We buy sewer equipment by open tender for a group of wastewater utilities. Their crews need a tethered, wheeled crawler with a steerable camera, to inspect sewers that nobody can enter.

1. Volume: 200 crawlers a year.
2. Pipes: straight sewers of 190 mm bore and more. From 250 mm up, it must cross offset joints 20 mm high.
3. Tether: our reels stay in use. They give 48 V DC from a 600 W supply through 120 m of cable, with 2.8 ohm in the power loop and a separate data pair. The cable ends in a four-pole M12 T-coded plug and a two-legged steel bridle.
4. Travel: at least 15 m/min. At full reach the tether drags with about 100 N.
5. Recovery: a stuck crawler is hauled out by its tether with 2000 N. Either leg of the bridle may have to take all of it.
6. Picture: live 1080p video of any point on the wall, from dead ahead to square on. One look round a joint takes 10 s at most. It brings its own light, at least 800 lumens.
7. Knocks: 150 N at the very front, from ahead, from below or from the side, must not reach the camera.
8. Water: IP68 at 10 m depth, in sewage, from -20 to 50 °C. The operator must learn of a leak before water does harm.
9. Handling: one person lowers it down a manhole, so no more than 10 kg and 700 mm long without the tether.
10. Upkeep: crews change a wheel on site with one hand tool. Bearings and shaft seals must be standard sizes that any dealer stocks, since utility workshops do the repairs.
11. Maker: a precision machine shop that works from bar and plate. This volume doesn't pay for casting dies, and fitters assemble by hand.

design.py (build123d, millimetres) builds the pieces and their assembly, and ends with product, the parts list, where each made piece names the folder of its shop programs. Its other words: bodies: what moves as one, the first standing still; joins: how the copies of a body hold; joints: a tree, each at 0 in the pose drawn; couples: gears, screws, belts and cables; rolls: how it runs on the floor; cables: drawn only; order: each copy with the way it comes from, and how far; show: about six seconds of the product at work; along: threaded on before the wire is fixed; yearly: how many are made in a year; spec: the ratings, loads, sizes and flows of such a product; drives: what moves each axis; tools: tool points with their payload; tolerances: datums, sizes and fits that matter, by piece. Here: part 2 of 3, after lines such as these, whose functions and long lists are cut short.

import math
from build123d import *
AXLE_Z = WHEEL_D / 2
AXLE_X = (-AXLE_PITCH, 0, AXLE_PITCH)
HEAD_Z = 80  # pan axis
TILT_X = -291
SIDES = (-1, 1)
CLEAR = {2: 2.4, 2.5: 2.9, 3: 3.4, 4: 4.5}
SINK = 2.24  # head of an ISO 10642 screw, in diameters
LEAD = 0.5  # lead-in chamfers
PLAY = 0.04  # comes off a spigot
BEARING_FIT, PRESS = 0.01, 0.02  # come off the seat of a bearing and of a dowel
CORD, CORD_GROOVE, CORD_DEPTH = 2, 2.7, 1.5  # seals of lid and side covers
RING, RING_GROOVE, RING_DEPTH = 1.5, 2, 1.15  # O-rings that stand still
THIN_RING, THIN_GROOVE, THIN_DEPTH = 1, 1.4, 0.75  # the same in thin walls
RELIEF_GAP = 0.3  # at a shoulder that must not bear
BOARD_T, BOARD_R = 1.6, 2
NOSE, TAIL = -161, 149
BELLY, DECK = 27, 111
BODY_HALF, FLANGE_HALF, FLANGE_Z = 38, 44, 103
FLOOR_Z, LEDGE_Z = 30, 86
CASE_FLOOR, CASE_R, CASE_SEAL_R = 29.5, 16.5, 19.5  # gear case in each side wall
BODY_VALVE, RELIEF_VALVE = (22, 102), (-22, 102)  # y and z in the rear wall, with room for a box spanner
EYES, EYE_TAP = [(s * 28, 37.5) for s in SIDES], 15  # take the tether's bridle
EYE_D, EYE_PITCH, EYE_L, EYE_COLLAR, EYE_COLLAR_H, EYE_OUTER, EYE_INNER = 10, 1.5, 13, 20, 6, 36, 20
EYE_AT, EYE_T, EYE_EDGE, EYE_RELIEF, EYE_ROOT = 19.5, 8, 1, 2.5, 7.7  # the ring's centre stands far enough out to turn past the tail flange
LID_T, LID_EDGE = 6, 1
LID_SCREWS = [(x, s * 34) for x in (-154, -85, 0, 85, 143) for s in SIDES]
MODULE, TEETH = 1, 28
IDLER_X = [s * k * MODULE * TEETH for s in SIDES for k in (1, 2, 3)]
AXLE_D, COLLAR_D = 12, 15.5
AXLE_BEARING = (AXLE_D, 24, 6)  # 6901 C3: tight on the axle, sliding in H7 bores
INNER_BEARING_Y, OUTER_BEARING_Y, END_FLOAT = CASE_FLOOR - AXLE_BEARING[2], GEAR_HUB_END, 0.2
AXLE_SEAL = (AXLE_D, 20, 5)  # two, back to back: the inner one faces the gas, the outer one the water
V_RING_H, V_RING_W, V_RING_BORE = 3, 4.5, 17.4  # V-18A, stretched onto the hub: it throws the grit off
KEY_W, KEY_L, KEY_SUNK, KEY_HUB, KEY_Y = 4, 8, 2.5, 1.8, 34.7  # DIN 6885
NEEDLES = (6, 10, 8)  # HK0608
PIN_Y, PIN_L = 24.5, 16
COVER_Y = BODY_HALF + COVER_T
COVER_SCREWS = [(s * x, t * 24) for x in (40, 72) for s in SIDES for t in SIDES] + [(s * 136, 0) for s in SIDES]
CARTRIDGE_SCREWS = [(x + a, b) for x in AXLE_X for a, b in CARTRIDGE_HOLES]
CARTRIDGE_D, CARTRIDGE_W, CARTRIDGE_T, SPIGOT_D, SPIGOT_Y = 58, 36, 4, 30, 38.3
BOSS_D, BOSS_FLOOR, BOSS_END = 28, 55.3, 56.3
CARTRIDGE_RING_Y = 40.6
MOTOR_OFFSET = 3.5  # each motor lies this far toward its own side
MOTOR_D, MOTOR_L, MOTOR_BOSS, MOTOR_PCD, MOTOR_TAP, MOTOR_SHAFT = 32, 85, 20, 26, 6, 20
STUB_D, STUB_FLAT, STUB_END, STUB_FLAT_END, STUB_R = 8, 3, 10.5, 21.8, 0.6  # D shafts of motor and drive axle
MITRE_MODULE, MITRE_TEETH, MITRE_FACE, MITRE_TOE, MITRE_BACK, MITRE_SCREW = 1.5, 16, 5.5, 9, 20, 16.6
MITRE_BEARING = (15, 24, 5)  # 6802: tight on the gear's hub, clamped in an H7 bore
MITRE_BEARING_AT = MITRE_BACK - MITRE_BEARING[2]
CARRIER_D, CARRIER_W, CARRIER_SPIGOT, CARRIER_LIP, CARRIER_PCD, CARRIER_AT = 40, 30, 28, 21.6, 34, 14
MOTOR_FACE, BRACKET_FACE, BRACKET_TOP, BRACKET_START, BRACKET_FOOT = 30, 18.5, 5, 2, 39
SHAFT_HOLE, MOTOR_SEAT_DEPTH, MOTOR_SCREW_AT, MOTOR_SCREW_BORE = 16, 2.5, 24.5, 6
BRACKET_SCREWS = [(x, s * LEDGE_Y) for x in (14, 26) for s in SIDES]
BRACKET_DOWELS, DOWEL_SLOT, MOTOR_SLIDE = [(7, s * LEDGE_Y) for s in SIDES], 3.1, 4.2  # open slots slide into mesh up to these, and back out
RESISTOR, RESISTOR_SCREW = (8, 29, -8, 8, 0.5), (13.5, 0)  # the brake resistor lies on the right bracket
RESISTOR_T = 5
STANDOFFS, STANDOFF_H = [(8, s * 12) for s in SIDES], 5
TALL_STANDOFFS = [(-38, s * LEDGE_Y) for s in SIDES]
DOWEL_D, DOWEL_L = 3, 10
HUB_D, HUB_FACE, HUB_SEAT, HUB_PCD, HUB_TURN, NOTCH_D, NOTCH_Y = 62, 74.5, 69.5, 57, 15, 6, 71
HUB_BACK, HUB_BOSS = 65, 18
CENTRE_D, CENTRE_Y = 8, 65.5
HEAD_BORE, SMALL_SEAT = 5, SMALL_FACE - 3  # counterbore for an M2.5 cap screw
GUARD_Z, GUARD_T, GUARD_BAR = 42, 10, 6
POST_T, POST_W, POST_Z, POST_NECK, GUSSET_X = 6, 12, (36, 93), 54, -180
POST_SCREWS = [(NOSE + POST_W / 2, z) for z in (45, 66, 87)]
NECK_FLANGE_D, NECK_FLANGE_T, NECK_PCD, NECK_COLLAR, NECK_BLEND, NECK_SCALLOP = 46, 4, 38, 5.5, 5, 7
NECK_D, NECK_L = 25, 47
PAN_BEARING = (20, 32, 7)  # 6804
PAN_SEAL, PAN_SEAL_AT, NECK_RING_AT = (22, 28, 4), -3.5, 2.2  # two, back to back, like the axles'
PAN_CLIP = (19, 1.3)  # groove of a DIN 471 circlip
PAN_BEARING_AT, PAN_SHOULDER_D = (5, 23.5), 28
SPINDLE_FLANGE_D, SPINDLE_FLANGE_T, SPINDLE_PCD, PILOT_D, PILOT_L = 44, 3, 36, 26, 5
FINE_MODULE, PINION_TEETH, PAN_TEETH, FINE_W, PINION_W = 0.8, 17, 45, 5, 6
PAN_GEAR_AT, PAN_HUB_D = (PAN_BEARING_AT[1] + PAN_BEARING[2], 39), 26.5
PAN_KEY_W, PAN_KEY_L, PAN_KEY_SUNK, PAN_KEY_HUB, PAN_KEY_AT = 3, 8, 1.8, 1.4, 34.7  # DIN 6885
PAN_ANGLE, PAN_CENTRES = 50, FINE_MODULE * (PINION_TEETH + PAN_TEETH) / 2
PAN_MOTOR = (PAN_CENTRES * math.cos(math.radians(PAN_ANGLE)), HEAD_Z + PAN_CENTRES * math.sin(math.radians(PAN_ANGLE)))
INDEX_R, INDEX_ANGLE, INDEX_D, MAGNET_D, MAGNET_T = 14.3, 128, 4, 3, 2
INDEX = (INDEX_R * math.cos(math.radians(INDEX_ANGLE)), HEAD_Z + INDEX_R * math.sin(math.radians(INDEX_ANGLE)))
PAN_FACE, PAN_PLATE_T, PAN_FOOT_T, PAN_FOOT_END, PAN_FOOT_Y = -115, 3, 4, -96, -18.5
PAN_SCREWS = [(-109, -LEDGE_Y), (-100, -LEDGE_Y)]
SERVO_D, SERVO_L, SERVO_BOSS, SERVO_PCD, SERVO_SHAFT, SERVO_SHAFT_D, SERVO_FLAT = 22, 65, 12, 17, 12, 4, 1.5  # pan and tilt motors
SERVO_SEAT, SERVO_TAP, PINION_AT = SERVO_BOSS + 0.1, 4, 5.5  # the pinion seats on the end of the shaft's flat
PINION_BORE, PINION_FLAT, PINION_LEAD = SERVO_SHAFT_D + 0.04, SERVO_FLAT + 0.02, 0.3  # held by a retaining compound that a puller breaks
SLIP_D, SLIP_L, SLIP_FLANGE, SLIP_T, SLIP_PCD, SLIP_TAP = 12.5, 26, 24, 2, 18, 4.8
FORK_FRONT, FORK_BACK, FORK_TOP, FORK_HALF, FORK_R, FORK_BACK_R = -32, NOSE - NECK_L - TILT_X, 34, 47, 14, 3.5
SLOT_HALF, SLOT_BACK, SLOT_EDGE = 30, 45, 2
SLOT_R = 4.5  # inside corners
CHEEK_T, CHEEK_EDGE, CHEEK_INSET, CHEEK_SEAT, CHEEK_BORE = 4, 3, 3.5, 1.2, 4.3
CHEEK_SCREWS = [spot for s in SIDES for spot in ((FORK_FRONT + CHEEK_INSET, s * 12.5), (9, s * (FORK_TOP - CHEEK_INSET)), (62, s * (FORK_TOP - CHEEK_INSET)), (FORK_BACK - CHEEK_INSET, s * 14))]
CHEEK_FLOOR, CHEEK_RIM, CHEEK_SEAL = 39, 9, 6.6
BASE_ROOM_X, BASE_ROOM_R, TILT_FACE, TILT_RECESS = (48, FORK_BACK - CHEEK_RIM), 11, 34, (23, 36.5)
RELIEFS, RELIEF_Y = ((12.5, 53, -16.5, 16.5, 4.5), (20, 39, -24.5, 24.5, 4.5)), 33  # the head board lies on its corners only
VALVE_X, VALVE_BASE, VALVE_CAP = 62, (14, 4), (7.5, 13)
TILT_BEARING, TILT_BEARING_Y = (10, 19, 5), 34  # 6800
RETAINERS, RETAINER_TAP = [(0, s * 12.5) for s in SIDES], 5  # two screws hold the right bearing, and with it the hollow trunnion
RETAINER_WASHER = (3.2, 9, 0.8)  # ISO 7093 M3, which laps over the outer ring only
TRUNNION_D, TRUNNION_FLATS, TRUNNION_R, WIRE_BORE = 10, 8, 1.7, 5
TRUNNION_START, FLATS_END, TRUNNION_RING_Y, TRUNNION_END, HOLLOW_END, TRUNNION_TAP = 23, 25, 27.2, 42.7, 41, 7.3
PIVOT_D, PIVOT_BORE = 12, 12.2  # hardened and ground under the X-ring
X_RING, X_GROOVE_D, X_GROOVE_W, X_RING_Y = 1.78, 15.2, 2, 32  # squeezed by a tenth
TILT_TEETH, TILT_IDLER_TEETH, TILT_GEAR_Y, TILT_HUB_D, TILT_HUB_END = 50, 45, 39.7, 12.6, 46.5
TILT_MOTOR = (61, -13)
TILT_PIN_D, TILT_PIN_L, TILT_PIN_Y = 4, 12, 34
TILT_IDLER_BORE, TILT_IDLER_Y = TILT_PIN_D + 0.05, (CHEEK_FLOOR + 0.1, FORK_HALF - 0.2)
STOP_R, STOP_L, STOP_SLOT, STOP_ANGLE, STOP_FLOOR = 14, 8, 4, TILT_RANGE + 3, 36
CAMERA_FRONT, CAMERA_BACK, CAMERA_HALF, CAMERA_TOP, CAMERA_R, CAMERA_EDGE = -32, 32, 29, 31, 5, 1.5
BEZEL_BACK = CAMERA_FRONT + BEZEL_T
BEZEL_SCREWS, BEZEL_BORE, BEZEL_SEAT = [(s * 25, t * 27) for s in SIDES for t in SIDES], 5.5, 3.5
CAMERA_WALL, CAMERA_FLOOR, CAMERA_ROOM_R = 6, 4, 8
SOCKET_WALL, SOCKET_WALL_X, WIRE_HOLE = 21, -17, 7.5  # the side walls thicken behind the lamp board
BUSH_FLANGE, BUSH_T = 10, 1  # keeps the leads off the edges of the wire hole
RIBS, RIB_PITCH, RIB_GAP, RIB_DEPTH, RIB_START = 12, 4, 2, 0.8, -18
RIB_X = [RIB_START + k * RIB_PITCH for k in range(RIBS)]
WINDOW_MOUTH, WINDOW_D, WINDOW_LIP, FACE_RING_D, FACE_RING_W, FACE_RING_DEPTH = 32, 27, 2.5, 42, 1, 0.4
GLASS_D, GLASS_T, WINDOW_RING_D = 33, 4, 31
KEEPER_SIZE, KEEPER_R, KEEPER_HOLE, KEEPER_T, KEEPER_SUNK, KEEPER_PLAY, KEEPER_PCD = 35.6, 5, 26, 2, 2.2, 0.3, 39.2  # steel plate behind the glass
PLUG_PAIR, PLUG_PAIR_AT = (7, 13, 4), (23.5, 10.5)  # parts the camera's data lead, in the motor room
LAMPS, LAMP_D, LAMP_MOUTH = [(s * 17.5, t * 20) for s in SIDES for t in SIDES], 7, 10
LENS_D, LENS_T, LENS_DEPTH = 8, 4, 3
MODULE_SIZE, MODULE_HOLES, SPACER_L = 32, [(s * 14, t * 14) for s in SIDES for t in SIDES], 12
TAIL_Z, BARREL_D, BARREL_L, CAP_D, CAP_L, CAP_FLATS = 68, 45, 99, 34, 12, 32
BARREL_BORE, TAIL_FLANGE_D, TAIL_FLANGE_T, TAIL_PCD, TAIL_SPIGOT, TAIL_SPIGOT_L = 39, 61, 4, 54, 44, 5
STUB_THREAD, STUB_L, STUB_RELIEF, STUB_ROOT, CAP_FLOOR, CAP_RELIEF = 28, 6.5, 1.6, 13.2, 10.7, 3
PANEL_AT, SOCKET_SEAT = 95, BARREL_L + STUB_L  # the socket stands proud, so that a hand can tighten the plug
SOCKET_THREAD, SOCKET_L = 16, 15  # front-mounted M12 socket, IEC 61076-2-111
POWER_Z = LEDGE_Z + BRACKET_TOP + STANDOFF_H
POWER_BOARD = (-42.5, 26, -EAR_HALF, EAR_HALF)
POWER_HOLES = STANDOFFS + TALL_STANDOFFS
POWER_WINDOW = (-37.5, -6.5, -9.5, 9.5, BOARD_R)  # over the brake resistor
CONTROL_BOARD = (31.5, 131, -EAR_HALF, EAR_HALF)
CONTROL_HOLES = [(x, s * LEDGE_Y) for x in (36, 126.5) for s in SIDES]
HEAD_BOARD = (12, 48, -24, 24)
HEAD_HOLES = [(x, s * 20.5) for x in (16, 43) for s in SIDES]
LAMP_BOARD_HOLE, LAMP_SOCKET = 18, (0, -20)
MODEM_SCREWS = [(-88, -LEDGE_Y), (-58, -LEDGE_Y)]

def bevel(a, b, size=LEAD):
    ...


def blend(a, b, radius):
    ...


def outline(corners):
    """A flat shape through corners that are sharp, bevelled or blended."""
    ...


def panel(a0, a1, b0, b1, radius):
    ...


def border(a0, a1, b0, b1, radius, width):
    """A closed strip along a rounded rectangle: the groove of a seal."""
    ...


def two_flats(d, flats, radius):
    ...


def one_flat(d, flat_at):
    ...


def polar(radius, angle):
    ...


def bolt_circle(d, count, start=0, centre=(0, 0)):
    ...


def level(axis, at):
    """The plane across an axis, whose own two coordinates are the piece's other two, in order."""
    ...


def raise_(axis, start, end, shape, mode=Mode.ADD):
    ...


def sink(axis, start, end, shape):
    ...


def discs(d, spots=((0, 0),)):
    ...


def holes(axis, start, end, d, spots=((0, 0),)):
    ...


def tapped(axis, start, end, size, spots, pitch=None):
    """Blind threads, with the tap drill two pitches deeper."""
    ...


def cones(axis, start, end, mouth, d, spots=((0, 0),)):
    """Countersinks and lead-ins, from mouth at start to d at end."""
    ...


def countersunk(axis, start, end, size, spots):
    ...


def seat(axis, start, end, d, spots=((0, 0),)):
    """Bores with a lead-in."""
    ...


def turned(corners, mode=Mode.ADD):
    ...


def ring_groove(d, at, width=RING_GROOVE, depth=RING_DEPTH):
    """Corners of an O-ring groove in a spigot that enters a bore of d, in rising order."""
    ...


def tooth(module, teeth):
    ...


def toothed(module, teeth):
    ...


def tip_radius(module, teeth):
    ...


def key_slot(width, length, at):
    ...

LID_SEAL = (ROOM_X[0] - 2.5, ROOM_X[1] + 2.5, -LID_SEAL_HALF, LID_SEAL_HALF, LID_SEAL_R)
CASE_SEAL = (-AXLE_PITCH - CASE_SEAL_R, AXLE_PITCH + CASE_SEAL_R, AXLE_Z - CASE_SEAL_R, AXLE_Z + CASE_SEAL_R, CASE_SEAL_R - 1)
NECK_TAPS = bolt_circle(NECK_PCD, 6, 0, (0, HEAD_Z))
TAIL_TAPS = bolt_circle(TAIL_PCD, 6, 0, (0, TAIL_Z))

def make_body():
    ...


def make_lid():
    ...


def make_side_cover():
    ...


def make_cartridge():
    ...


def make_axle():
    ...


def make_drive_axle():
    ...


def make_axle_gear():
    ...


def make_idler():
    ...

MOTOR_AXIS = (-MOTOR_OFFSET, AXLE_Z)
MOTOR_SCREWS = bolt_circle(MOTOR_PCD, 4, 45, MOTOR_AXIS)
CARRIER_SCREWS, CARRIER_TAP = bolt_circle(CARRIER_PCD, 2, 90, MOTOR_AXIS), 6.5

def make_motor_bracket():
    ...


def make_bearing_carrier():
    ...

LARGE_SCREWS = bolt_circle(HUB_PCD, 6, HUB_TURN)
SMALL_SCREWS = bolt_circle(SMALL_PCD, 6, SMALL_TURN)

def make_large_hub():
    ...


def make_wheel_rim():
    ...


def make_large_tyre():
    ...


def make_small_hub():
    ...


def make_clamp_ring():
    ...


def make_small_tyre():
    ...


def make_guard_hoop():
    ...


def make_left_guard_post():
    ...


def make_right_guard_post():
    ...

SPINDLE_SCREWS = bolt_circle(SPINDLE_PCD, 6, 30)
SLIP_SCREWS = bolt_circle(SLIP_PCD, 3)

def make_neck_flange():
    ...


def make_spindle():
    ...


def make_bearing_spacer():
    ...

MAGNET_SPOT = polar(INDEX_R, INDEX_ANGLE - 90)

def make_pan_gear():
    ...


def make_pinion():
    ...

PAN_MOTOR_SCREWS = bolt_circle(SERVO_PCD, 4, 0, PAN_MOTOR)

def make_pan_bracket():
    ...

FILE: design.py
# ======== Fork and tilt drive
def fork_profile():
    return outline([blend(FORK_FRONT, -FORK_TOP, FORK_R), blend(FORK_BACK, -FORK_TOP, FORK_BACK_R), blend(FORK_BACK, FORK_TOP, FORK_BACK_R), blend(FORK_FRONT, FORK_TOP, FORK_R)])


def fork_inset(by):
    return FORK_FRONT + by, FORK_BACK - by, by - FORK_TOP, FORK_TOP - by, FORK_R - by


def slot_outline(wider=0):
    front, back, half = FORK_FRONT - 10, SLOT_BACK + wider, SLOT_HALF + wider
    return outline([(front, -half), blend(back, -half, SLOT_R + wider), blend(back, half, SLOT_R + wider), (front, half)])


def stop_slot():
    with BuildSketch() as flat:
        with BuildLine(mode=Mode.PRIVATE):
            path = CenterArc((0, 0), STOP_R, 180 - STOP_ANGLE, 2 * STOP_ANGLE)
        SlotArc(path, STOP_SLOT)
    return flat.sketch


def tilt_idler_place():
    """The idler lies where it meshes with both the wheel and the pinion."""
    wheel, pinion = (FINE_MODULE * (TILT_IDLER_TEETH + teeth) / 2 for teeth in (TILT_TEETH, PINION_TEETH))
    span = math.hypot(*TILT_MOTOR)
    return polar(wheel, math.degrees(math.atan2(TILT_MOTOR[1], TILT_MOTOR[0]) + math.acos((wheel**2 + span**2 - pinion**2) / (2 * wheel * span))))


TILT_IDLER = tilt_idler_place()
TILT_MOTOR_SCREWS = bolt_circle(SERVO_PCD, 4, 45, TILT_MOTOR)
BASE_ROOM = (*BASE_ROOM_X, CHEEK_RIM - FORK_TOP, FORK_TOP - CHEEK_RIM, BASE_ROOM_R)
FORK_TAPS = bolt_circle(SPINDLE_PCD, 6)
CHEEK_TAP, FORK_TAP, BOARD_TAP = 5.5, 5.8, 5.3
PILOT_END, VALVE_END = BASE_ROOM_X[1] - 1, FORK_TOP - CHEEK_RIM - 2  # both open into the motor room


def make_fork():
    with BuildPart() as fork:
        raise_("Y", -FORK_HALF, FORK_HALF, fork_profile())
        sink("Z", -FORK_TOP, FORK_TOP, slot_outline())
        chamfer([edge for edge in fork.edges() if abs(edge.center().Y) < SLOT_HALF + 0.1 and edge.center().X < SLOT_BACK + 0.1 and (edge.center().X < FORK_FRONT + FORK_R or abs(edge.center().Z) > FORK_TOP - 0.1)], SLOT_EDGE)
        for s in SIDES:
            sink("Y", s * FORK_HALF, s * CHEEK_FLOOR, panel(*fork_inset(CHEEK_RIM)))
            sink("Y", s * FORK_HALF, s * (FORK_HALF - RING_DEPTH), border(*fork_inset(CHEEK_SEAL), RING_GROOVE))
            tapped("Y", s * FORK_HALF, s * (FORK_HALF - CHEEK_TAP), 2, CHEEK_SCREWS)
            seat("Y", s * CHEEK_FLOOR, s * TILT_BEARING_Y, TILT_BEARING[1] - BEARING_FIT)
            seat("Y", s * TILT_BEARING_Y, s * SLOT_HALF, PIVOT_BORE)
            holes("Y", s * (X_RING_Y + X_GROOVE_W / 2), s * (X_RING_Y - X_GROOVE_W / 2), X_GROOVE_D)
        sink("Y", CHEEK_FLOOR, -TILT_FACE, panel(*BASE_ROOM))
        for relief in RELIEFS:
            sink("Y", CHEEK_FLOOR, RELIEF_Y, panel(*relief))
        tapped("Y", CHEEK_FLOOR, CHEEK_FLOOR - BOARD_TAP, 2.5, HEAD_HOLES)
        tapped("Y", CHEEK_FLOOR, CHEEK_FLOOR - RETAINER_TAP, 3, RETAINERS)
        holes("Y", -CHEEK_FLOOR, -TILT_RECESS[1], TILT_RECESS[0], [TILT_MOTOR])
        holes("Y", -CHEEK_FLOOR, -TILT_FACE, SERVO_SEAT, [TILT_MOTOR])
        holes("Y", -CHEEK_FLOOR, -TILT_FACE, 2.7, TILT_MOTOR_SCREWS)
        holes("Y", -CHEEK_FLOOR, -TILT_PIN_Y, TILT_PIN_D, [TILT_IDLER])
        sink("Y", -CHEEK_FLOOR, -STOP_FLOOR, stop_slot())
        seat("X", FORK_BACK, PILOT_END, PILOT_D)
        tapped("X", FORK_BACK, FORK_BACK - FORK_TAP, 3, FORK_TAPS)
        holes("Z", FORK_TOP, VALVE_END, 8, [(VALVE_X, 0)])  # M8 x 1
    return fork.part


def make_cheek_cover():
    with BuildPart() as cover:
        raise_("Z", 0, CHEEK_T, fork_profile())
        fillet(cover.edges().group_by(Axis.Z)[-1], CHEEK_EDGE)
        holes("Z", CHEEK_T, 0, CLEAR[2], CHEEK_SCREWS)
        holes("Z", CHEEK_T, CHEEK_SEAT, CHEEK_BORE, CHEEK_SCREWS)
    return cover.part


CAMERA_INSIDE = CAMERA_HALF - CAMERA_WALL
PIVOT_START = CAMERA_HALF + RELIEF_GAP
TRUNNION_SEAT = TRUNNION_D - BEARING_FIT  # slides into its bearing by hand


def pivot_end(hollow):
    """The drive trunnion is clamped in its bearing, and the hollow one floats."""
    return TILT_BEARING_Y - END_FLOAT * hollow


def trunnion_section(hollow, stock=0):
    r, nose, pivot = TRUNNION_SEAT / 2 + stock, (TRUNNION_D - PLAY) / 2, PIVOT_D / 2 + stock
    bore, end = (WIRE_BORE / 2, HOLLOW_END) if hollow else (0, TRUNNION_END)
    ends = [bevel(bore, z) if hollow else (bore, z) for z in (end, TRUNNION_START)]
    return [bevel(nose, TRUNNION_START, 0.3), *ring_groove(TRUNNION_D, TRUNNION_RING_Y), (nose, PIVOT_START), bevel(pivot, PIVOT_START, 0.6), (pivot, pivot_end(hollow)), (r, pivot_end(hollow)), bevel(r, end, 0.3), *ends]


def trunnion_flats():
    return two_flats(TRUNNION_D + 0.02, TRUNNION_FLATS - PLAY, TRUNNION_R)


def make_drive_trunnion():
    """A screw in each end clamps camera and gear to it, so that neither has play."""
    with BuildPart() as trunnion:
        turned(trunnion_section(False))
        sink("Z", TRUNNION_START, FLATS_END + RELIEF_GAP, discs(PIVOT_D) - trunnion_flats())
        sink("Z", TRUNNION_END, CHEEK_FLOOR - RELIEF_GAP, discs(PIVOT_D) - trunnion_flats())
        tapped("Z", TRUNNION_START, TRUNNION_START + TRUNNION_TAP, 4, [(0, 0)])
        tapped("Z", TRUNNION_END, TRUNNION_END - TRUNNION_TAP, 4, [(0, 0)])
    return trunnion.part


def make_hollow_trunnion():
    with BuildPart() as trunnion:
        turned(trunnion_section(True))
        sink("Z", TRUNNION_START, FLATS_END + RELIEF_GAP, discs(PIVOT_D) - trunnion_flats())
    return trunnion.part


def trunnion_hole():
    return two_flats(TRUNNION_D + 0.05, TRUNNION_FLATS + 0.03, TRUNNION_R)


def tilt_gear_section():
    tip, hub, bore, end = tip_radius(FINE_MODULE, TILT_TEETH), TILT_HUB_D / 2, CLEAR[4] / 2, TILT_GEAR_Y + FINE_W
    return [(bore, CHEEK_FLOOR), (hub, CHEEK_FLOOR), (hub, TILT_GEAR_Y), (tip, TILT_GEAR_Y), (tip, end), (hub, end), (hub, TILT_HUB_END), (bore, TILT_HUB_END)]


def make_tilt_gear():
    with BuildPart() as gear:
        turned(tilt_gear_section())
        raise_("Z", CHEEK_FLOOR, TILT_HUB_END, toothed(FINE_MODULE, TILT_TEETH), Mode.INTERSECT)
        sink("Z", CHEEK_FLOOR, TRUNNION_END + RELIEF_GAP, trunnion_hole())
        countersunk("Z", TILT_HUB_END, CHEEK_FLOOR, 4, [(0, 0)])
        holes("Z", TILT_GEAR_Y, TILT_GEAR_Y + FINE_W, DOWEL_D - PRESS, [(-STOP_R, 0)])
    return gear.part


def tilt_idler_section():
    tip, hub, bore, (start, end) = tip_radius(FINE_MODULE, TILT_IDLER_TEETH), 4.5, TILT_IDLER_BORE / 2, TILT_IDLER_Y
    return [(bore, start), (hub, start), (hub, TILT_GEAR_Y), (tip, TILT_GEAR_Y), (tip, TILT_GEAR_Y + FINE_W), (hub, TILT_GEAR_Y + FINE_W), (hub, end), (bore, end)]


def make_tilt_idler():
    with BuildPart() as gear:
        turned(tilt_idler_section())
        raise_("Z", CHEEK_FLOOR, FORK_HALF, toothed(FINE_MODULE, TILT_IDLER_TEETH), Mode.INTERSECT)
    return gear.part


# ======== Camera block
CAMERA_PLAN = (-CAMERA_HALF, CAMERA_HALF, -CAMERA_TOP, CAMERA_TOP, CAMERA_R)
HOUSING_TAP, BEZEL_TAP, KEEPER_TAP = 6.5, 5.6, 4.6
GLASS_SEAT, SOCKET_BORE = GLASS_D + 0.3, TRUNNION_D + 0.1
INNER_ROOM = (-SOCKET_WALL, SOCKET_WALL, CAMERA_WALL - CAMERA_TOP, CAMERA_TOP - CAMERA_WALL, CAMERA_ROOM_R)


def camera_room(wider=0):
    half, top = CAMERA_INSIDE + wider, CAMERA_TOP - CAMERA_WALL + wider
    return -half, half, -top, top, CAMERA_ROOM_R + wider


def make_camera_housing():
    with BuildPart() as housing:
        raise_("X", BEZEL_BACK, CAMERA_BACK, panel(*CAMERA_PLAN))
        chamfer(housing.edges().group_by(Axis.X)[-1], CAMERA_EDGE)
        sink("X", BEZEL_BACK, SOCKET_WALL_X, panel(*camera_room()))
        sink("X", SOCKET_WALL_X, CAMERA_BACK - CAMERA_FLOOR, panel(*INNER_ROOM))
        sink("X", BEZEL_BACK, BEZEL_BACK + RING_DEPTH, border(*camera_room(2), RING_GROOVE))
        tapped("X", BEZEL_BACK, BEZEL_BACK + HOUSING_TAP, 2.5, BEZEL_SCREWS)
        for x in RIB_X:
            sink("Z", CAMERA_TOP, CAMERA_TOP - RIB_DEPTH, panel(x - RIB_GAP / 2, x + RIB_GAP / 2, -CAMERA_HALF, CAMERA_HALF, 0))
        for s, hole in zip(SIDES, (CLEAR[4], WIRE_HOLE)):  # the left trunnion's screw and its key go in through the right hole
            seat("Y", s * CAMERA_HALF, s * FLATS_END, SOCKET_BORE)
            sink("Y", s * FLATS_END, s * TRUNNION_START, trunnion_hole())
            holes("Y", s * TRUNNION_START, 0, hole)
    return housing.part


KEEPER_X = BEZEL_BACK - KEEPER_SUNK
GLASS_X = KEEPER_X - GLASS_T
KEEPER_SCREWS = bolt_circle(KEEPER_PCD, 4)


def keeper_outline(wider=0):
    with BuildSketch() as flat:
        RectangleRounded(KEEPER_SIZE + 2 * wider, KEEPER_SIZE + 2 * wider, KEEPER_R + wider, rotation=45)
    return flat.sketch


def make_window_keeper():
    with BuildPart() as keeper:
        raise_("Z", 0, KEEPER_T, keeper_outline() - discs(KEEPER_HOLE))
        countersunk("Z", KEEPER_T, 0, 2, KEEPER_SCREWS)
    return keeper.part


def face_ring():
    return discs(FACE_RING_D + FACE_RING_W) - discs(FACE_RING_D - FACE_RING_W)


def window_groove():
    return discs(WINDOW_RING_D + RING_GROOVE) - discs(WINDOW_RING_D - RING_GROOVE)


def make_bezel():
    with BuildPart() as bezel:
        raise_("X", CAMERA_FRONT, BEZEL_BACK, panel(*CAMERA_PLAN))
        chamfer(bezel.edges().group_by(Axis.X)[0], CAMERA_EDGE)
        holes("X", CAMERA_FRONT, BEZEL_BACK, WINDOW_D)
        cones("X", CAMERA_FRONT, CAMERA_FRONT + WINDOW_LIP, WINDOW_MOUTH, WINDOW_D)
        sink("X", CAMERA_FRONT, CAMERA_FRONT + FACE_RING_DEPTH, face_ring())
        sink("X", BEZEL_BACK, KEEPER_X, keeper_outline(KEEPER_PLAY))
        seat("X", KEEPER_X, GLASS_X, GLASS_SEAT)
        tapped("X", KEEPER_X, KEEPER_X - KEEPER_TAP, 2, KEEPER_SCREWS)
        sink("X", GLASS_X, GLASS_X - RING_DEPTH, window_groove())
        holes("X", CAMERA_FRONT, BEZEL_BACK, LAMP_D, LAMPS)
        cones("X", CAMERA_FRONT, CAMERA_FRONT + (LAMP_MOUTH - LAMP_D) / 2, LAMP_MOUTH, LAMP_D, LAMPS)
        holes("X", BEZEL_BACK, CAMERA_FRONT + LENS_DEPTH, LENS_D + 0.1, LAMPS)
        holes("X", CAMERA_FRONT, BEZEL_BACK, CLEAR[2.5], BEZEL_SCREWS)
        holes("X", CAMERA_FRONT, CAMERA_FRONT + BEZEL_SEAT, BEZEL_BORE, BEZEL_SCREWS)
        tapped("X", BEZEL_BACK, BEZEL_BACK - BEZEL_TAP, 2, MODULE_HOLES)
    return bezel.part


# ======== Tail
TAIL_SCREWS = bolt_circle(TAIL_PCD, 6, 30)


def barrel_section(hole=SOCKET_THREAD):
    r, spigot, stub = BARREL_D / 2, (TAIL_SPIGOT - PLAY) / 2, STUB_THREAD / 2
    relief = [(STUB_ROOT, BARREL_L), (STUB_ROOT, BARREL_L + STUB_RELIEF), (stub, BARREL_L + STUB_RELIEF)]
    return [bevel(BARREL_BORE / 2, -TAIL_SPIGOT_L), bevel(spigot, -TAIL_SPIGOT_L), *ring_groove(TAIL_SPIGOT, -TAIL_SPIGOT_L / 2), (spigot, 0), (TAIL_FLANGE_D / 2, 0), bevel(TAIL_FLANGE_D / 2, TAIL_FLANGE_T),
            blend(r, TAIL_FLANGE_T, 1), bevel(r, BARREL_L, 1), *relief, bevel(stub, SOCKET_SEAT, 0.7), (hole / 2, SOCKET_SEAT), (hole / 2, PANEL_AT), (BARREL_BORE / 2, PANEL_AT)]


def make_tail_barrel():
    with BuildPart() as barrel:
        turned(barrel_section())
        holes("Z", 0, TAIL_FLANGE_T, CLEAR[3], TAIL_SCREWS)
    return barrel.part


def tail_cap_section():
    """It covers the socket while the tether is off."""
    thread, relief = STUB_THREAD / 2, CAP_FLOOR - CAP_RELIEF
    return [bevel(thread, 0, 0.3), (CAP_D / 2, 0), bevel(CAP_D / 2, CAP_L, 1), (0, CAP_L), (0, CAP_FLOOR), (thread + 0.2, CAP_FLOOR), (thread + 0.2, relief), (thread, relief)]


def hexagon(flats):
    with BuildSketch() as flat:
        RegularPolygon(flats / 2, 6, major_radius=False)
    return flat.sketch


def make_tail_cap():
    with BuildPart() as cap:
        turned(tail_cap_section())
        raise_("Z", 0, CAP_L, hexagon(CAP_FLATS), Mode.INTERSECT)
    return cap.part


def make_tow_eye():
    """Its collar seats on z = 0; either eye can take the whole pull of a recovery."""
    r, root, collar, centre = EYE_D / 2, EYE_ROOT / 2, EYE_COLLAR / 2, [(0, EYE_AT)]
    with BuildPart() as eye:
        turned([(0, -EYE_L), bevel(r, -EYE_L, 1), (r, -EYE_RELIEF), (root, -EYE_RELIEF), (root, 0), (collar, 0), (collar, EYE_COLLAR_H), (0, EYE_COLLAR_H)])
        raise_("X", -EYE_T / 2, EYE_T / 2, discs(EYE_OUTER, centre))
        holes("X", -EYE_T / 2, EYE_T / 2, EYE_INNER, centre)
        for s in SIDES:
            cones("X", s * EYE_T / 2, s * (EYE_T / 2 - EYE_EDGE), EYE_INNER + 2 * EYE_EDGE, EYE_INNER, centre)
    return eye.part


# ======== Boards, bare
def board(shape, d, spots):
    with BuildPart() as bare:
        raise_("Z", 0, BOARD_T, shape)
        holes("Z", 0, BOARD_T, d, spots)
    return bare.part


def power_board_outline():
    return panel(*POWER_BOARD, BOARD_R) - panel(*POWER_WINDOW)


def make_power_board():
    return board(power_board_outline(), 3.2, POWER_HOLES)


def make_control_board():
    return board(panel(*CONTROL_BOARD, BOARD_R), 3.2, CONTROL_HOLES)


def make_head_board():
    return board(panel(*HEAD_BOARD, BOARD_R), 2.7, HEAD_HOLES)


def lamp_board_outline():
    return panel(*camera_room(-0.4)) - discs(LAMP_BOARD_HOLE)


def make_lamp_board():
    return board(lamp_board_outline(), 2.2, MODULE_HOLES)


# ======== Bought parts
def rod(d, start, end, mode=Mode.ADD):
    raise_("Z", start, end, discs(d), mode)


def screw(head, size, length):
    """ISO 4762 cap, ISO 10642 countersunk, ISO 7380 button or ISO 4026 set screw."""
    r, cap = size / 2, {2: 3.8, 2.5: 4.5, 3: 5.5, 4: 7}[size] / 2
    key = {2: 1.5, 2.5: 2, 3: 2.5, 4: 3}[size] - {"cap": 0, "set": 1}.get(head, 0.5)
    corners, top = {"cap": ([(r, 0), (cap, 0), bevel(cap, size, size / 10)], size), "countersunk": ([(r, r - SINK * r), (SINK * r, 0)], 0),
                    "button": ([(r, 0), (1.9 * r, 0), blend(1.9 * r, 1.1 * r, r)], 1.1 * r), "set": ([(r, 0)], 0)}[head]
    with BuildPart() as part:
        turned([(0, -length), bevel(r, -length, 0.12 * size), *corners, (0, top)])
        sink("Z", top, top - 0.45 * size, hexagon(key))
    return part.part


def sleeve(bore, d, length, edge=0.2):
    inside = [bevel(bore / 2, z, edge) if bore else (0, z) for z in (length, 0)]
    with BuildPart() as part:
        turned([bevel(d / 2, 0, edge), bevel(d / 2, length, edge), *inside])
    return part.part


def bearing_ring(size, outer):
    bore, d, width = size
    split = bore + 0.32 * (d - bore)
    return sleeve(split + 0.4, d, width, 0.3) if outer else sleeve(bore, split, width, 0.25)


def lip_seal(bore, d, width):
    """Its open side, which faces the pressure, lies on z = 0; a garter spring lies behind the lip."""
    r, top, floor = bore / 2, d / 2, 0.65 * width
    with BuildPart() as seal:
        turned([(top, 0), bevel(top, width, 0.3), (r + 0.5, width), (r - 0.15, 0.4 * width), (r + 0.5, 0.15 * width), (r + 1.2, 0.15 * width), (r + 1.2, floor), (top - 0.8, floor), (top - 0.8, 0)])
        with Locations((0, 0, 0.4 * width)):
            Torus(r + 1.3, 0.45)
    return seal.part


def make_v_ring():
    """Its lip rubs on z = 0."""
    r, top = V_RING_BORE / 2, HUB_BOSS / 2 + V_RING_H
    with BuildPart() as ring:
        turned([(r, 1.1), (top + 0.4, -0.1), (top + 0.6, 0.4), (r + 1, 1.7), (top, 2), (top - 0.8, V_RING_W), (r, V_RING_W)])
    return ring.part


def make_x_ring():
    with BuildSketch() as cord:
        with Locations(((PIVOT_D + X_GROOVE_D) / 4, 0)):
            Rectangle(0.7 * X_RING, 0.7 * X_RING)
            with GridLocations(0.55 * X_RING, 0.55 * X_RING, 2, 2):
                Circle(0.225 * X_RING)
    with BuildPart() as ring:
        revolve(Plane.XZ * cord.sketch, Axis.Z)
    return ring.part


def o_ring(bore, cord=RING):
    with BuildPart() as ring:
        Torus((bore + cord) / 2, cord / 2)
    return ring.part


def laid_ring(path, cord):
    """An O-ring as it lies in a groove along a rounded rectangle."""
    line = panel(*path).face().outer_wire()
    with BuildPart() as ring:
        sweep(Plane(line @ 0, z_dir=line % 0) * discs(cord), line)
    return ring.part


def circlip(groove, thickness, width, lug, gap):
    """DIN 471, as it sits in its groove."""
    r = groove / 2
    with BuildPart() as clip:
        with BuildSketch():
            with Locations((0, 0.2 * width)):
                Circle(r + 0.8 * width)
            Rectangle(gap + 2 * lug, r + lug, align=(Align.CENTER, Align.MAX))
            Circle(r + lug, mode=Mode.INTERSECT)
            Circle(r, mode=Mode.SUBTRACT)
            Rectangle(gap, r + lug, align=(Align.CENTER, Align.MAX), mode=Mode.SUBTRACT)
            with Locations(*[polar(r + lug / 2, -90 + s * math.degrees((gap + lug) / (groove + lug))) for s in SIDES]):
                Circle(lug / 4.5, mode=Mode.SUBTRACT)
        extrude(amount=thickness)
    return clip.part


def parallel_key(width, length):
    with BuildPart() as key:
        raise_("X", 0, width, key_slot(width, length, 0))
    return key.part


def make_mitre_gear():
    """Its origin is the apex of the pitch cone."""
    r, hub, half = MITRE_MODULE * MITRE_TEETH / 2, (MITRE_BEARING[0] + BEARING_FIT) / 2, math.sqrt(0.5)
    root = (r - 1.25 * MITRE_MODULE * half, r + 1.25 * MITRE_MODULE * half)
    toe = 1 - MITRE_FACE * half / r
    back_cone = Plane((0, 0, 2 * r), x_dir=(1, 0, -1), z_dir=(1, 0, 1))
    heel = back_cone * tooth(MITRE_MODULE, MITRE_TEETH / half)
    with BuildPart() as one:
        loft([heel.face(), heel.face().transform_geometry(Matrix([[toe, 0, 0, 0], [0, toe, 0, 0], [0, 0, toe, 0]]))], ruled=True)
    with BuildPart() as gear:
        turned([(0, MITRE_TOE), (root[0] * MITRE_TOE / root[1], MITRE_TOE), root, (root[0] - 0.7, root[1] + 1), (hub + 1.1, root[1] + 1), (hub + 1.1, MITRE_BEARING_AT),
                (hub, MITRE_BEARING_AT), bevel(hub, MITRE_BACK, 0.3), (0, MITRE_BACK)])
        with PolarLocations(0, MITRE_TEETH):
            add(one.part)
        sink("Z", 0, MITRE_BACK, one_flat(STUB_D, STUB_FLAT))
        holes("Z", MITRE_BACK, STUB_FLAT_END - MOTOR_OFFSET - LEAD, STUB_D + 2 * STUB_R)
        holes("X", 0, r, 3, [(0, MITRE_SCREW)])
    return gear.part


def gear_motor(d, length, gearbox, boss, pcd, size, depth, shaft):
    """The front face lies on z = 0, and the shaft points to +z."""
    r = d / 2
    with BuildPart() as motor:
        turned([(0, -length), bevel(r - 1, -length, 1), (r - 1, 8 - length), (r - 0.1, 8 - length), (r - 0.1, -gearbox - 0.5), (r - 0.5, -gearbox - 0.5), (r - 0.5, -gearbox), (r, -gearbox),
                bevel(r, 0, 0.4), (boss / 2 - 0.01, 0), bevel(boss / 2 - 0.01, 2, 0.3), (0, 2)])
        holes("Z", 2, -6, shaft + 0.1)
        holes("Z", 0, -depth, size, bolt_circle(pcd, 4, 45))
    return motor.part


def motor_shaft(d, flat, length, cut):
    with BuildPart() as shaft:
        turned([(0, -6), (d / 2, -6), bevel(d / 2, length, 0.3), (0, length)])
        sink("Z", length, length - cut, panel(flat, d, -d, d, 0))
    return shaft.part


def make_slip_ring():
    with BuildPart() as capsule:
        rod(SLIP_FLANGE, -SLIP_T, 0)
        rod(SLIP_D, 0, SLIP_L)
        holes("Z", SLIP_L, SLIP_L - 6, 5.1)
        holes("Z", -SLIP_T, 0, CLEAR[2], SLIP_SCREWS)
    return capsule.part


def make_slip_ring_rotor():
    with BuildPart() as rotor:
        rod(5, SLIP_L - 6, SLIP_L + 1)
        rod(8, SLIP_L + 0.2, SLIP_L + 4)
    return rotor.part


def face_groove(d, width=RING_GROOVE, depth=RING_DEPTH):
    """Corners of the groove for an O-ring under a flange, round a thread of d."""
    return [(d / 2, depth), (d / 2 + width, depth), (d / 2 + width, 0)]


def make_valve():
    with BuildPart() as valve:
        turned([(0, -7), bevel(4, -7), *face_groove(8), (VALVE_BASE[0] / 2, 0), bevel(VALVE_BASE[0] / 2, VALVE_BASE[1], 0.8), (VALVE_CAP[0] / 2, VALVE_BASE[1]), blend(VALVE_CAP[0] / 2, VALVE_CAP[1], 0.8), (0, VALVE_CAP[1])])
        raise_("Z", -7, VALVE_CAP[1], hexagon(13), Mode.INTERSECT)
        holes("Z", -7, 8, 3)
    return valve.part


def make_relief_valve():
    with BuildPart() as valve:
        turned([(0, -7), bevel(4, -7), *face_groove(8), (VALVE_BASE[0] / 2, 0), bevel(VALVE_BASE[0] / 2, VALVE_BASE[1], 0.8), (5.5, VALVE_BASE[1]), bevel(5.5, 11, 0.8), (0, 11)])
        raise_("Z", -7, 11, hexagon(13), Mode.INTERSECT)
        holes("Z", -7, 3, 3)
        holes("X", -6, 6, 2, [(0, 7)])
    return valve.part


def make_socket():
    """M12 T-coded socket with four contacts; its flange seats on z = 0."""
    with BuildPart() as socket:
        turned([(0, -SOCKET_L), (SOCKET_THREAD / 2, -SOCKET_L), *face_groove(SOCKET_THREAD, THIN_GROOVE, THIN_DEPTH), (10, 0), bevel(10, 4, 0.4), (6, 4), (6, -5), (4.2, -5), (4.2, 3.5), (0, 3.5)])
        sink("Z", 1.5, 4, discs(22) - hexagon(18))
        holes("Z", 3.5, -5, 1.6, bolt_circle(5.2, 4, 45))
        sink("Z", 3.5, -5, panel(-0.45, 0.45, 3.8, 5, 0))
    return socket.part


def make_lead_bush():
    """Its flange seats on z = 0."""
    bore, length = WIRE_BORE / 2, TRUNNION_START - SOCKET_WALL - RELIEF_GAP
    with BuildPart() as bush:
        turned([blend(bore, -BUSH_T, 0.8), (BUSH_FLANGE / 2, -BUSH_T), (BUSH_FLANGE / 2, 0), (WIRE_HOLE / 2, 0), bevel(WIRE_HOLE / 2, length, 0.3), (bore, length)])
    return bush.part


def make_brake_resistor():
    with BuildPart() as resistor:
        raise_("Z", 0, RESISTOR_T, panel(*RESISTOR))
        holes("Z", 0, RESISTOR_T, 3.6, [RESISTOR_SCREW])
    return resistor.part


def standoff(height):
    with BuildPart() as part:
        raise_("Z", 0, height, hexagon(5.5))
        rod(3, -6, 0)
        holes("Z", height, height - 4, 3)
    return part.part


def make_camera_module():
    """Its board lies on z = 0, and the lens looks along +z."""
    half = MODULE_SIZE / 2
    with BuildPart() as module:
        raise_("Z", -BOARD_T, 0, panel(-half, half, -half, half, 2))
        raise_("Z", 0, 6, panel(-8.5, 8.5, -8.5, 8.5, 1))
        turned([(0, 6), (6, 6), (6, 9), (7, 9), bevel(7, SPACER_L + 1), (5, SPACER_L + 1), (4.5, SPACER_L), (0, SPACER_L + 0.6)])
        raise_("Z", -BOARD_T, -BOARD_T - 2, panel(-6, 6, -6, 6, 0))
        raise_("Z", -BOARD_T, -BOARD_T - 4, panel(-7, 7, -14, -10, 0))
        holes("Z", -BOARD_T, 0, 2.2, MODULE_HOLES)
    return module.part


def make_modem():
    (front, y), (back, _) = MODEM_SCREWS
    with BuildPart() as modem:
        raise_("Z", 0, 2, panel(front - 4, back + 4, y - 4, y + 6, 1))
        raise_("Z", 0, 12, panel(front - 4, back + 4, y + 4.5, y + 23, 1.5))
        holes("Z", 0, 2, CLEAR[3], MODEM_SCREWS)
    return modem.part


def block(length, width, height, radius):
    with BuildPart() as part:
        raise_("Z", 0, height, panel(-length / 2, length / 2, -width / 2, width / 2, radius))
    return part.part


# ======== Places
def spin(turn):
    return Rot(0, 0, turn)


def side(s, x, out=0, z=0):
    """On side s, with the piece's z pointing outward. The right side is the left one turned half round."""
    return spin(90 + 90 * s) * Pos(-s * x, -out, AXLE_Z + z) * Rot(90, 0, 0)


def aft(x, y, z):
    return Pos(x, y, z) * Rot(0, 90, 180)


def fore(x, y, z):
    return Pos(x, y, z) * Rot(0, -90, 0)


def neck(depth=0):
    return aft(NOSE + depth, 0, HEAD_Z)


def cheek(s, out=0, x=0, z=0):
    return Pos(TILT_X + x, s * out, HEAD_Z + z) * Rot(-90 * s, 0, 0)


def drive(s):
    """Turns what is drawn for the left wheel drive to side s."""
    return spin(90 + 90 * s)


def meshing(teeth, turn, other, angle):
    """The turn of a gear that lies at an angle from one that has its own turn."""
    return angle + 180 + ((angle - turn) * teeth / 360 % 1 + 0.5) * 360 / other


HEAD = Pos(TILT_X, 0, HEAD_Z)
FLIP = Rot(180, 0, 0)
AXLES = [(s, x) for s in SIDES for x in AXLE_X]
CORNERS = [(s, x) for s, x in AXLES if x]
IDLERS = [(s, x) for s in SIDES for x in sorted(IDLER_X)]
MODULE_X = BEZEL_BACK + BOARD_T + SPACER_L
PAN_TURN = meshing(PAN_TEETH, 0, PINION_TEETH, PAN_ANGLE - 90)
IDLER_TURN = meshing(TILT_TEETH, 0, TILT_IDLER_TEETH, math.degrees(math.atan2(TILT_IDLER[1], TILT_IDLER[0])))
TILT_TURN = meshing(TILT_IDLER_TEETH, IDLER_TURN, PINION_TEETH, math.degrees(math.atan2(TILT_MOTOR[1] - TILT_IDLER[1], TILT_MOTOR[0] - TILT_IDLER[0])))
MITRE_TURN = 180 + 180 / MITRE_TEETH

if __name__ == "__main__":
    cover, cartridge, axle, drive_axle, axle_gear, idler = make_side_cover(), make_cartridge(), make_axle(), make_drive_axle(), make_axle_gear(), make_idler()
    large_hub, rim, large_tyre, small_hub, clamp_ring, small_tyre = make_large_hub(), make_wheel_rim(), make_large_tyre(), make_small_hub(), make_clamp_ring(), make_small_tyre()
    bracket, carrier, mitre, pinion, cheek_cover, valve = make_motor_bracket(), make_bearing_carrier(), make_mitre_gear(), make_pinion(), make_cheek_cover(), make_valve()
    axle_outer, axle_inner, mitre_outer, mitre_inner, pan_outer, pan_inner, tilt_outer, tilt_inner = (
        bearing_ring(size, outer) for size in (AXLE_BEARING, MITRE_BEARING, PAN_BEARING, TILT_BEARING) for outer in (True, False))
    wheel_motor, wheel_shaft = gear_motor(MOTOR_D, MOTOR_L, 43, MOTOR_BOSS, MOTOR_PCD, 3, MOTOR_TAP, STUB_D), motor_shaft(STUB_D, STUB_FLAT, MOTOR_SHAFT, 15)
    servo, servo_shaft = gear_motor(SERVO_D, SERVO_L, 25, SERVO_BOSS, SERVO_PCD, 2.5, SERVO_TAP, SERVO_SHAFT_D), motor_shaft(SERVO_SHAFT_D, SERVO_FLAT, SERVO_SHAFT, SERVO_SHAFT - PINION_AT - PINION_LEAD)
    axle_seal, neck_seal, case_seal, cheek_seal = lip_seal(*AXLE_SEAL), lip_seal(*PAN_SEAL), laid_ring(CASE_SEAL, CORD), laid_ring(fork_inset(CHEEK_SEAL), RING)
    cartridge_ring, trunnion_ring, valve_ring, v_ring, x_ring, tow_eye = o_ring(27.5), o_ring(7.5), o_ring(8), make_v_ring(), make_x_ring(), make_tow_eye()
    needles, pin, dowel, axle_key = sleeve(NEEDLES[0] + 0.02, *NEEDLES[1:]), sleeve(0, NEEDLES[0], PIN_L, 0.4), sleeve(0, DOWEL_D, DOWEL_L, 0.3), parallel_key(KEY_W, KEY_L)
    short_post, tall_post, lens, spacer, washer = standoff(STANDOFF_H), standoff(POWER_Z - LEDGE_Z), sleeve(0, LENS_D, LENS_T), sleeve(2.2, 4, SPACER_L, 0.1), sleeve(*RETAINER_WASHER, 0.1)
    flat_m2, flat_m3, flat_m4 = (screw("countersunk", *size) for size in ((2, 6), (3, 12), (4, 16)))
    button_m25, button_m3, button_m4, set_m3 = screw("button", 2.5, 6), screw("button", 3, 10), screw("button", 4, 8), screw("set", 3, 4)
    m2x6, m2x20, m25x6, m25x12, m25x16, m3x5, m3x8, m3x10, m3x16, m4x8 = (
        screw("cap", *size) for size in ((2, 6), (2, 20), (2.5, 6), (2.5, 12), (2.5, 16), (3, 5), (3, 8), (3, 10), (3, 16), (4, 8)))
    assembly = Compound(children=[
        Location((0, 0, 0)) * make_body(),  # Body-1
        Location((0, 0, DECK)) * make_lid(),  # Lid-1
        Location((0, 0, DECK - CORD_DEPTH / 2)) * laid_ring(LID_SEAL, CORD),  # Lid seal-1
        *[Pos(x, y, DECK + LID_T) * flat_m3 for x, y in LID_SCREWS],  # Lid screw
        *[side(s, 0) * cover for s in SIDES],  # Side cover
        *[side(s, 0, BODY_HALF - CORD_DEPTH / 2, -AXLE_Z) * case_seal for s in SIDES],  # Side seal
        *[side(s, x, COVER_Y, z) * flat_m3 for s in SIDES for x, z in COVER_SCREWS],  # Cover screw
        *[side(s, x) * cartridge for s, x in AXLES],  # Cartridge
        *[side(s, x, CARTRIDGE_RING_Y) * cartridge_ring for s, x in AXLES],  # Cartridge O-ring
        *[side(s, x, COVER_Y + CARTRIDGE_T, z) * m3x16 for s in SIDES for x, z in CARTRIDGE_SCREWS],  # Cartridge screw
        *[side(s, x, BOSS_FLOOR - 2 * (1 - k) * AXLE_SEAL[2]) * Rot(180 * k, 0, 0) * axle_seal for k in (0, 1) for s, x in AXLES],  # Axle seal
        *[side(s, x, y) * axle_outer for y in (INNER_BEARING_Y, OUTER_BEARING_Y) for s, x in AXLES],  # Axle bearing outer ring
        *[side(s, x, y) * axle_inner for y in (INNER_BEARING_Y, OUTER_BEARING_Y) for s, x in AXLES],  # Axle bearing inner ring
        *[side(s, x) * axle for s, x in CORNERS],  # Axle
        *[side(s, 0) * drive_axle for s in SIDES],  # Drive axle
        *[side(s, x, KEY_Y) * spin(90) * Pos(AXLE_D / 2 - KEY_SUNK, 0) * axle_key for s, x in AXLES],  # Axle key
        *[side(s, x) * spin(90) * axle_gear for s, x in AXLES],  # Axle gear
        *[side(s, x) * spin(x / (MODULE * TEETH) * 180 / TEETH) * idler for s, x in IDLERS],  # Idler
        *[side(s, x, (CASE_FLOOR + BODY_HALF - NEEDLES[2]) / 2) * needles for s, x in IDLERS],  # Idler needle bearing
        *[side(s, x, PIN_Y) * pin for s, x in IDLERS],  # Idler pin
        *[side(s, 0, MOTOR_OFFSET) * spin(90) * mitre for s in SIDES],  # Mitre gear
        *[Pos(0, s * (MOTOR_OFFSET + MITRE_SCREW), AXLE_Z + STUB_FLAT + 4) * set_m3 for s in SIDES],  # Set screw, thread lock
        *[drive(s) * aft(0, *MOTOR_AXIS) * spin(MITRE_TURN) * mitre for s in SIDES],  # Mitre gear
        *[drive(s) * aft(MITRE_BEARING_AT, *MOTOR_AXIS) * mitre_outer for s in SIDES],  # Mitre bearing outer ring
        *[drive(s) * aft(MITRE_BEARING_AT, *MOTOR_AXIS) * mitre_inner for s in SIDES],  # Mitre bearing inner ring
        *[drive(s) * aft(0, *MOTOR_AXIS) * carrier for s in SIDES],  # Bearing carrier
        *[drive(s) * fore(CARRIER_AT, y, z) * m3x10 for s in SIDES for y, z in CARRIER_SCREWS],  # Carrier screw, thread lock
        *[drive(s) * fore(MOTOR_FACE, *MOTOR_AXIS) * wheel_motor for s in SIDES],  # Wheel motor
        *[drive(s) * fore(MOTOR_FACE, *MOTOR_AXIS) * spin(-MITRE_TURN) * wheel_shaft for s in SIDES],  # Wheel motor shaft
        *[drive(s) * bracket for s in SIDES],  # Motor bracket
        *[drive(s) * fore(MOTOR_SCREW_AT, y, z) * m3x10 for s in SIDES for y, z in MOTOR_SCREWS],  # Motor screw, thread lock
        *[drive(s) * Pos(x, y, LEDGE_Z + BRACKET_TOP) * m3x10 for s in SIDES for x, y in BRACKET_SCREWS],  # Bracket screw
        *[drive(s) * Pos(x, y, LEDGE_Z + BRACKET_TOP - DOWEL_L) * dowel for s in SIDES for x, y in BRACKET_DOWELS],  # Bracket dowel
        *[side(s, x) * large_hub for s, x in CORNERS],  # Large hub
        *[side(s, x) * rim for s, x in CORNERS],  # Wheel rim
        *[side(s, x) * large_tyre for s, x in CORNERS],  # Large tyre
        *[side(s, x) * Pos(a, b, NOTCH_Y) * m25x6 for s, x in CORNERS for a, b in LARGE_SCREWS],  # Rim screw, thread lock
        *[side(s, 0) * small_hub for s in SIDES],  # Small hub
        *[side(s, 0) * clamp_ring for s in SIDES],  # Clamp ring
        *[side(s, 0) * small_tyre for s in SIDES],  # Small tyre
        *[side(s, 0) * Pos(a, b, SMALL_SEAT) * m25x16 for s in SIDES for a, b in SMALL_SCREWS],  # Clamp screw, thread lock
        *[side(s, x, BOSS_END) * v_ring for s, x in AXLES],  # V-ring
        *[side(s, x, CENTRE_Y) * button_m4 for s, x in AXLES],  # Wheel screw, thread lock
        Location((0, 0, GUARD_Z)) * make_guard_hoop(),  # Guard hoop-1
        Location((0, 0, 0)) * make_left_guard_post(),  # Left guard post-1
        Location((0, 0, 0)) * make_right_guard_post(),  # Right guard post-1
        *[side(s, x, BODY_HALF + POST_T, z - AXLE_Z) * flat_m4 for s in SIDES for x, z in POST_SCREWS],  # Guard screw
        neck() * make_neck_flange(),  # Neck flange-1
        neck(NECK_RING_AT) * o_ring(30.3, THIN_RING),  # Neck O-ring-1
        *[neck(PAN_SEAL_AT + 2 * k * PAN_SEAL[2]) * Rot(180 * k, 0, 0) * neck_seal for k in (0, 1)],  # Neck seal
        *[fore(NOSE - NECK_FLANGE_T, y, z) * button_m3 for y, z in NECK_TAPS],  # Neck screw
        *[neck(depth) * pan_outer for depth in PAN_BEARING_AT],  # Pan bearing outer ring
        *[neck(depth) * pan_inner for depth in PAN_BEARING_AT],  # Pan bearing inner ring
        neck() * make_bearing_spacer(),  # Bearing spacer-1
        neck() * make_spindle(),  # Spindle-1
        neck(-NECK_L - PILOT_L / 2) * o_ring(23.5),  # Spindle O-ring-1
        *[neck(SPINDLE_FLANGE_T - NECK_L) * Pos(a, b) * m3x8 for a, b in SPINDLE_SCREWS],  # Spindle screw, thread lock
        neck(PAN_KEY_AT) * Pos(PAN_BEARING[0] / 2 - PAN_KEY_SUNK, 0) * parallel_key(PAN_KEY_W, PAN_KEY_L),  # Pan key-1
        neck() * make_pan_gear(),  # Pan gear-1
        neck(PAN_GEAR_AT[1] - MAGNET_T) * Pos(*MAGNET_SPOT) * sleeve(0, MAGNET_D, MAGNET_T),  # Index magnet-1
        neck(PAN_GEAR_AT[1]) * spin(-90) * circlip(PAN_CLIP[0], 1.2, 2.6, 4, 3.6),  # Pan circlip-1
        neck(-NECK_L - PILOT_L) * make_slip_ring(),  # Slip ring-1
        neck(-NECK_L - PILOT_L) * make_slip_ring_rotor(),  # Slip ring rotor-1
        *[neck(-NECK_L - PILOT_L - SLIP_T) * Pos(a, b) * FLIP * m2x6 for a, b in SLIP_SCREWS],  # Slip ring screw
        Location((0, 0, 0)) * make_pan_bracket(),  # Pan bracket-1
        *[Pos(x, y, LEDGE_Z + PAN_FOOT_T) * m3x10 for x, y in PAN_SCREWS],  # Pan bracket screw
        fore(PAN_FACE, *PAN_MOTOR) * spin(45) * servo,  # Pan motor-1
        fore(PAN_FACE, *PAN_MOTOR) * spin(-PAN_TURN) * servo_shaft,  # Pan motor shaft-1
        *[fore(PAN_FACE - PAN_PLATE_T, y, z) * button_m25 for y, z in PAN_MOTOR_SCREWS],  # Pan motor screw
        fore(PAN_FACE - PINION_AT, *PAN_MOTOR) * spin(-PAN_TURN) * pinion,  # Pinion-1
        aft(PAN_FACE - 5, *INDEX) * sleeve(0, INDEX_D, 14),  # Index sensor-1
        HEAD * make_fork(),  # Fork-1
        *[cheek(s, FORK_HALF) * cheek_cover for s in SIDES],  # Cheek cover
        *[cheek(s, FORK_HALF - RING_DEPTH / 2) * cheek_seal for s in SIDES],  # Cheek seal
        *[cheek(s, FORK_HALF + CHEEK_SEAT, x, z) * m2x6 for s in SIDES for x, z in CHEEK_SCREWS],  # Cheek screw
        HEAD * Pos(VALVE_X, 0, FORK_TOP) * valve,  # Gas valve-1
        *[cheek(s, TILT_BEARING_Y) * tilt_outer for s in SIDES],  # Tilt bearing outer ring
        *[cheek(s, TILT_BEARING_Y) * tilt_inner for s in SIDES],  # Tilt bearing inner ring
        *[cheek(1, CHEEK_FLOOR, x, z) * washer for x, z in RETAINERS],  # Retainer washer
        *[cheek(1, CHEEK_FLOOR + RETAINER_WASHER[2], x, z) * m3x5 for x, z in RETAINERS],  # Retainer screw, thread lock
        cheek(-1) * make_drive_trunnion(),  # Drive trunnion-1
        cheek(1) * make_hollow_trunnion(),  # Hollow trunnion-1
        *[cheek(s, X_RING_Y) * x_ring for s in SIDES],  # Pivot X-ring
        *[cheek(s, TRUNNION_RING_Y) * trunnion_ring for s in SIDES],  # Trunnion O-ring
        cheek(-1, SOCKET_WALL) * FLIP * m4x8,  # Trunnion screw, thread lock-1
        cheek(1, SOCKET_WALL) * make_lead_bush(),  # Lead bush-1
        cheek(-1) * make_tilt_gear(),  # Tilt gear-1
        cheek(-1, TILT_HUB_END) * screw("countersunk", 4, 10),  # Tilt gear screw, thread lock-1
        cheek(-1, TILT_GEAR_Y + FINE_W - STOP_L, -STOP_R) * sleeve(0, DOWEL_D, STOP_L, 0.3),  # Stop pin-1
        cheek(-1, 0, *TILT_IDLER) * spin(IDLER_TURN) * make_tilt_idler(),  # Tilt idler-1
        cheek(-1, TILT_PIN_Y, *TILT_IDLER) * sleeve(0, TILT_PIN_D, TILT_PIN_L, 0.3),  # Tilt idler pin-1
        cheek(-1, TILT_FACE, *TILT_MOTOR) * servo,  # Tilt motor-1
        cheek(-1, TILT_FACE, *TILT_MOTOR) * spin(TILT_TURN) * servo_shaft,  # Tilt motor shaft-1
        cheek(-1, TILT_FACE + PINION_AT, *TILT_MOTOR) * spin(TILT_TURN) * pinion,  # Pinion-2
        *[cheek(-1, TILT_RECESS[1], x, z) * m25x6 for x, z in TILT_MOTOR_SCREWS],  # Tilt motor screw
        cheek(1, CHEEK_FLOOR) * make_head_board(),  # Head board-1
        *[cheek(1, CHEEK_FLOOR + BOARD_T, x, z) * m25x6 for x, z in HEAD_HOLES],  # Head board screw
        HEAD * fore(BASE_ROOM_X[1], *PLUG_PAIR_AT) * block(*PLUG_PAIR, 0.5),  # Data plug pair-1
        HEAD * make_camera_housing(),  # Camera housing-1
        HEAD * make_bezel(),  # Bezel-1
        HEAD * Location(level("X", BEZEL_BACK + RING_DEPTH / 2)) * laid_ring(camera_room(2), RING),  # Bezel seal-1
        *[HEAD * fore(CAMERA_FRONT + BEZEL_SEAT, y, z) * m25x12 for y, z in BEZEL_SCREWS],  # Bezel screw
        HEAD * aft(GLASS_X, 0, 0) * sleeve(0, GLASS_D, GLASS_T, 0.3),  # Window-1
        HEAD * aft(GLASS_X - RING_DEPTH / 2, 0, 0) * o_ring(29.5),  # Window O-ring-1
        HEAD * aft(KEEPER_X, 0, 0) * make_window_keeper(),  # Window keeper-1
        *[HEAD * aft(KEEPER_X + KEEPER_T, y, z) * flat_m2 for y, z in KEEPER_SCREWS],  # Keeper screw
        *[HEAD * aft(CAMERA_FRONT + LENS_DEPTH, y, z) * lens for y, z in LAMPS],  # Lamp lens
        HEAD * Location(level("X", BEZEL_BACK + BOARD_T)) * FLIP * make_lamp_board(),  # Lamp board-1
        *[HEAD * fore(MODULE_X, y, z) * spacer for y, z in MODULE_HOLES],  # Camera spacer
        HEAD * Location(level("X", MODULE_X)) * FLIP * make_camera_module(),  # Camera module-1
        *[HEAD * aft(MODULE_X + BOARD_T, y, z) * m2x20 for y, z in MODULE_HOLES],  # Camera screw
        aft(TAIL, 0, TAIL_Z) * make_tail_barrel(),  # Tail barrel-1
        aft(TAIL - TAIL_SPIGOT_L / 2, 0, TAIL_Z) * o_ring(41.5),  # Tail O-ring-1
        *[aft(TAIL + TAIL_FLANGE_T, y, z) * m3x10 for y, z in TAIL_TAPS],  # Tail screw
        aft(TAIL + SOCKET_SEAT, 0, TAIL_Z) * make_socket(),  # Tether socket-1
        aft(TAIL + BARREL_L, 0, TAIL_Z) * make_tail_cap(),  # Tail cap-1
        aft(TAIL + SOCKET_SEAT + THIN_DEPTH / 2, 0, TAIL_Z) * o_ring(16.5, THIN_RING),  # Socket O-ring-1
        aft(TAIL, *BODY_VALVE) * valve,  # Gas valve-2
        aft(TAIL, *RELIEF_VALVE) * make_relief_valve(),  # Relief valve-1
        *[place * Pos(0, 0, RING_DEPTH / 2) * valve_ring for place in (HEAD * Pos(VALVE_X, 0, FORK_TOP), aft(TAIL, *BODY_VALVE), aft(TAIL, *RELIEF_VALVE))],  # Valve O-ring
        *[aft(TAIL, y, z) * tow_eye for y, z in EYES],  # Tow eye, thread lock
        *[Pos(x, y, LEDGE_Z + BRACKET_TOP) * short_post for x, y in STANDOFFS],  # Short standoff
        *[Pos(x, y, LEDGE_Z) * tall_post for x, y in TALL_STANDOFFS],  # Tall standoff
        Location((0, 0, POWER_Z)) * make_power_board(),  # Power board-1
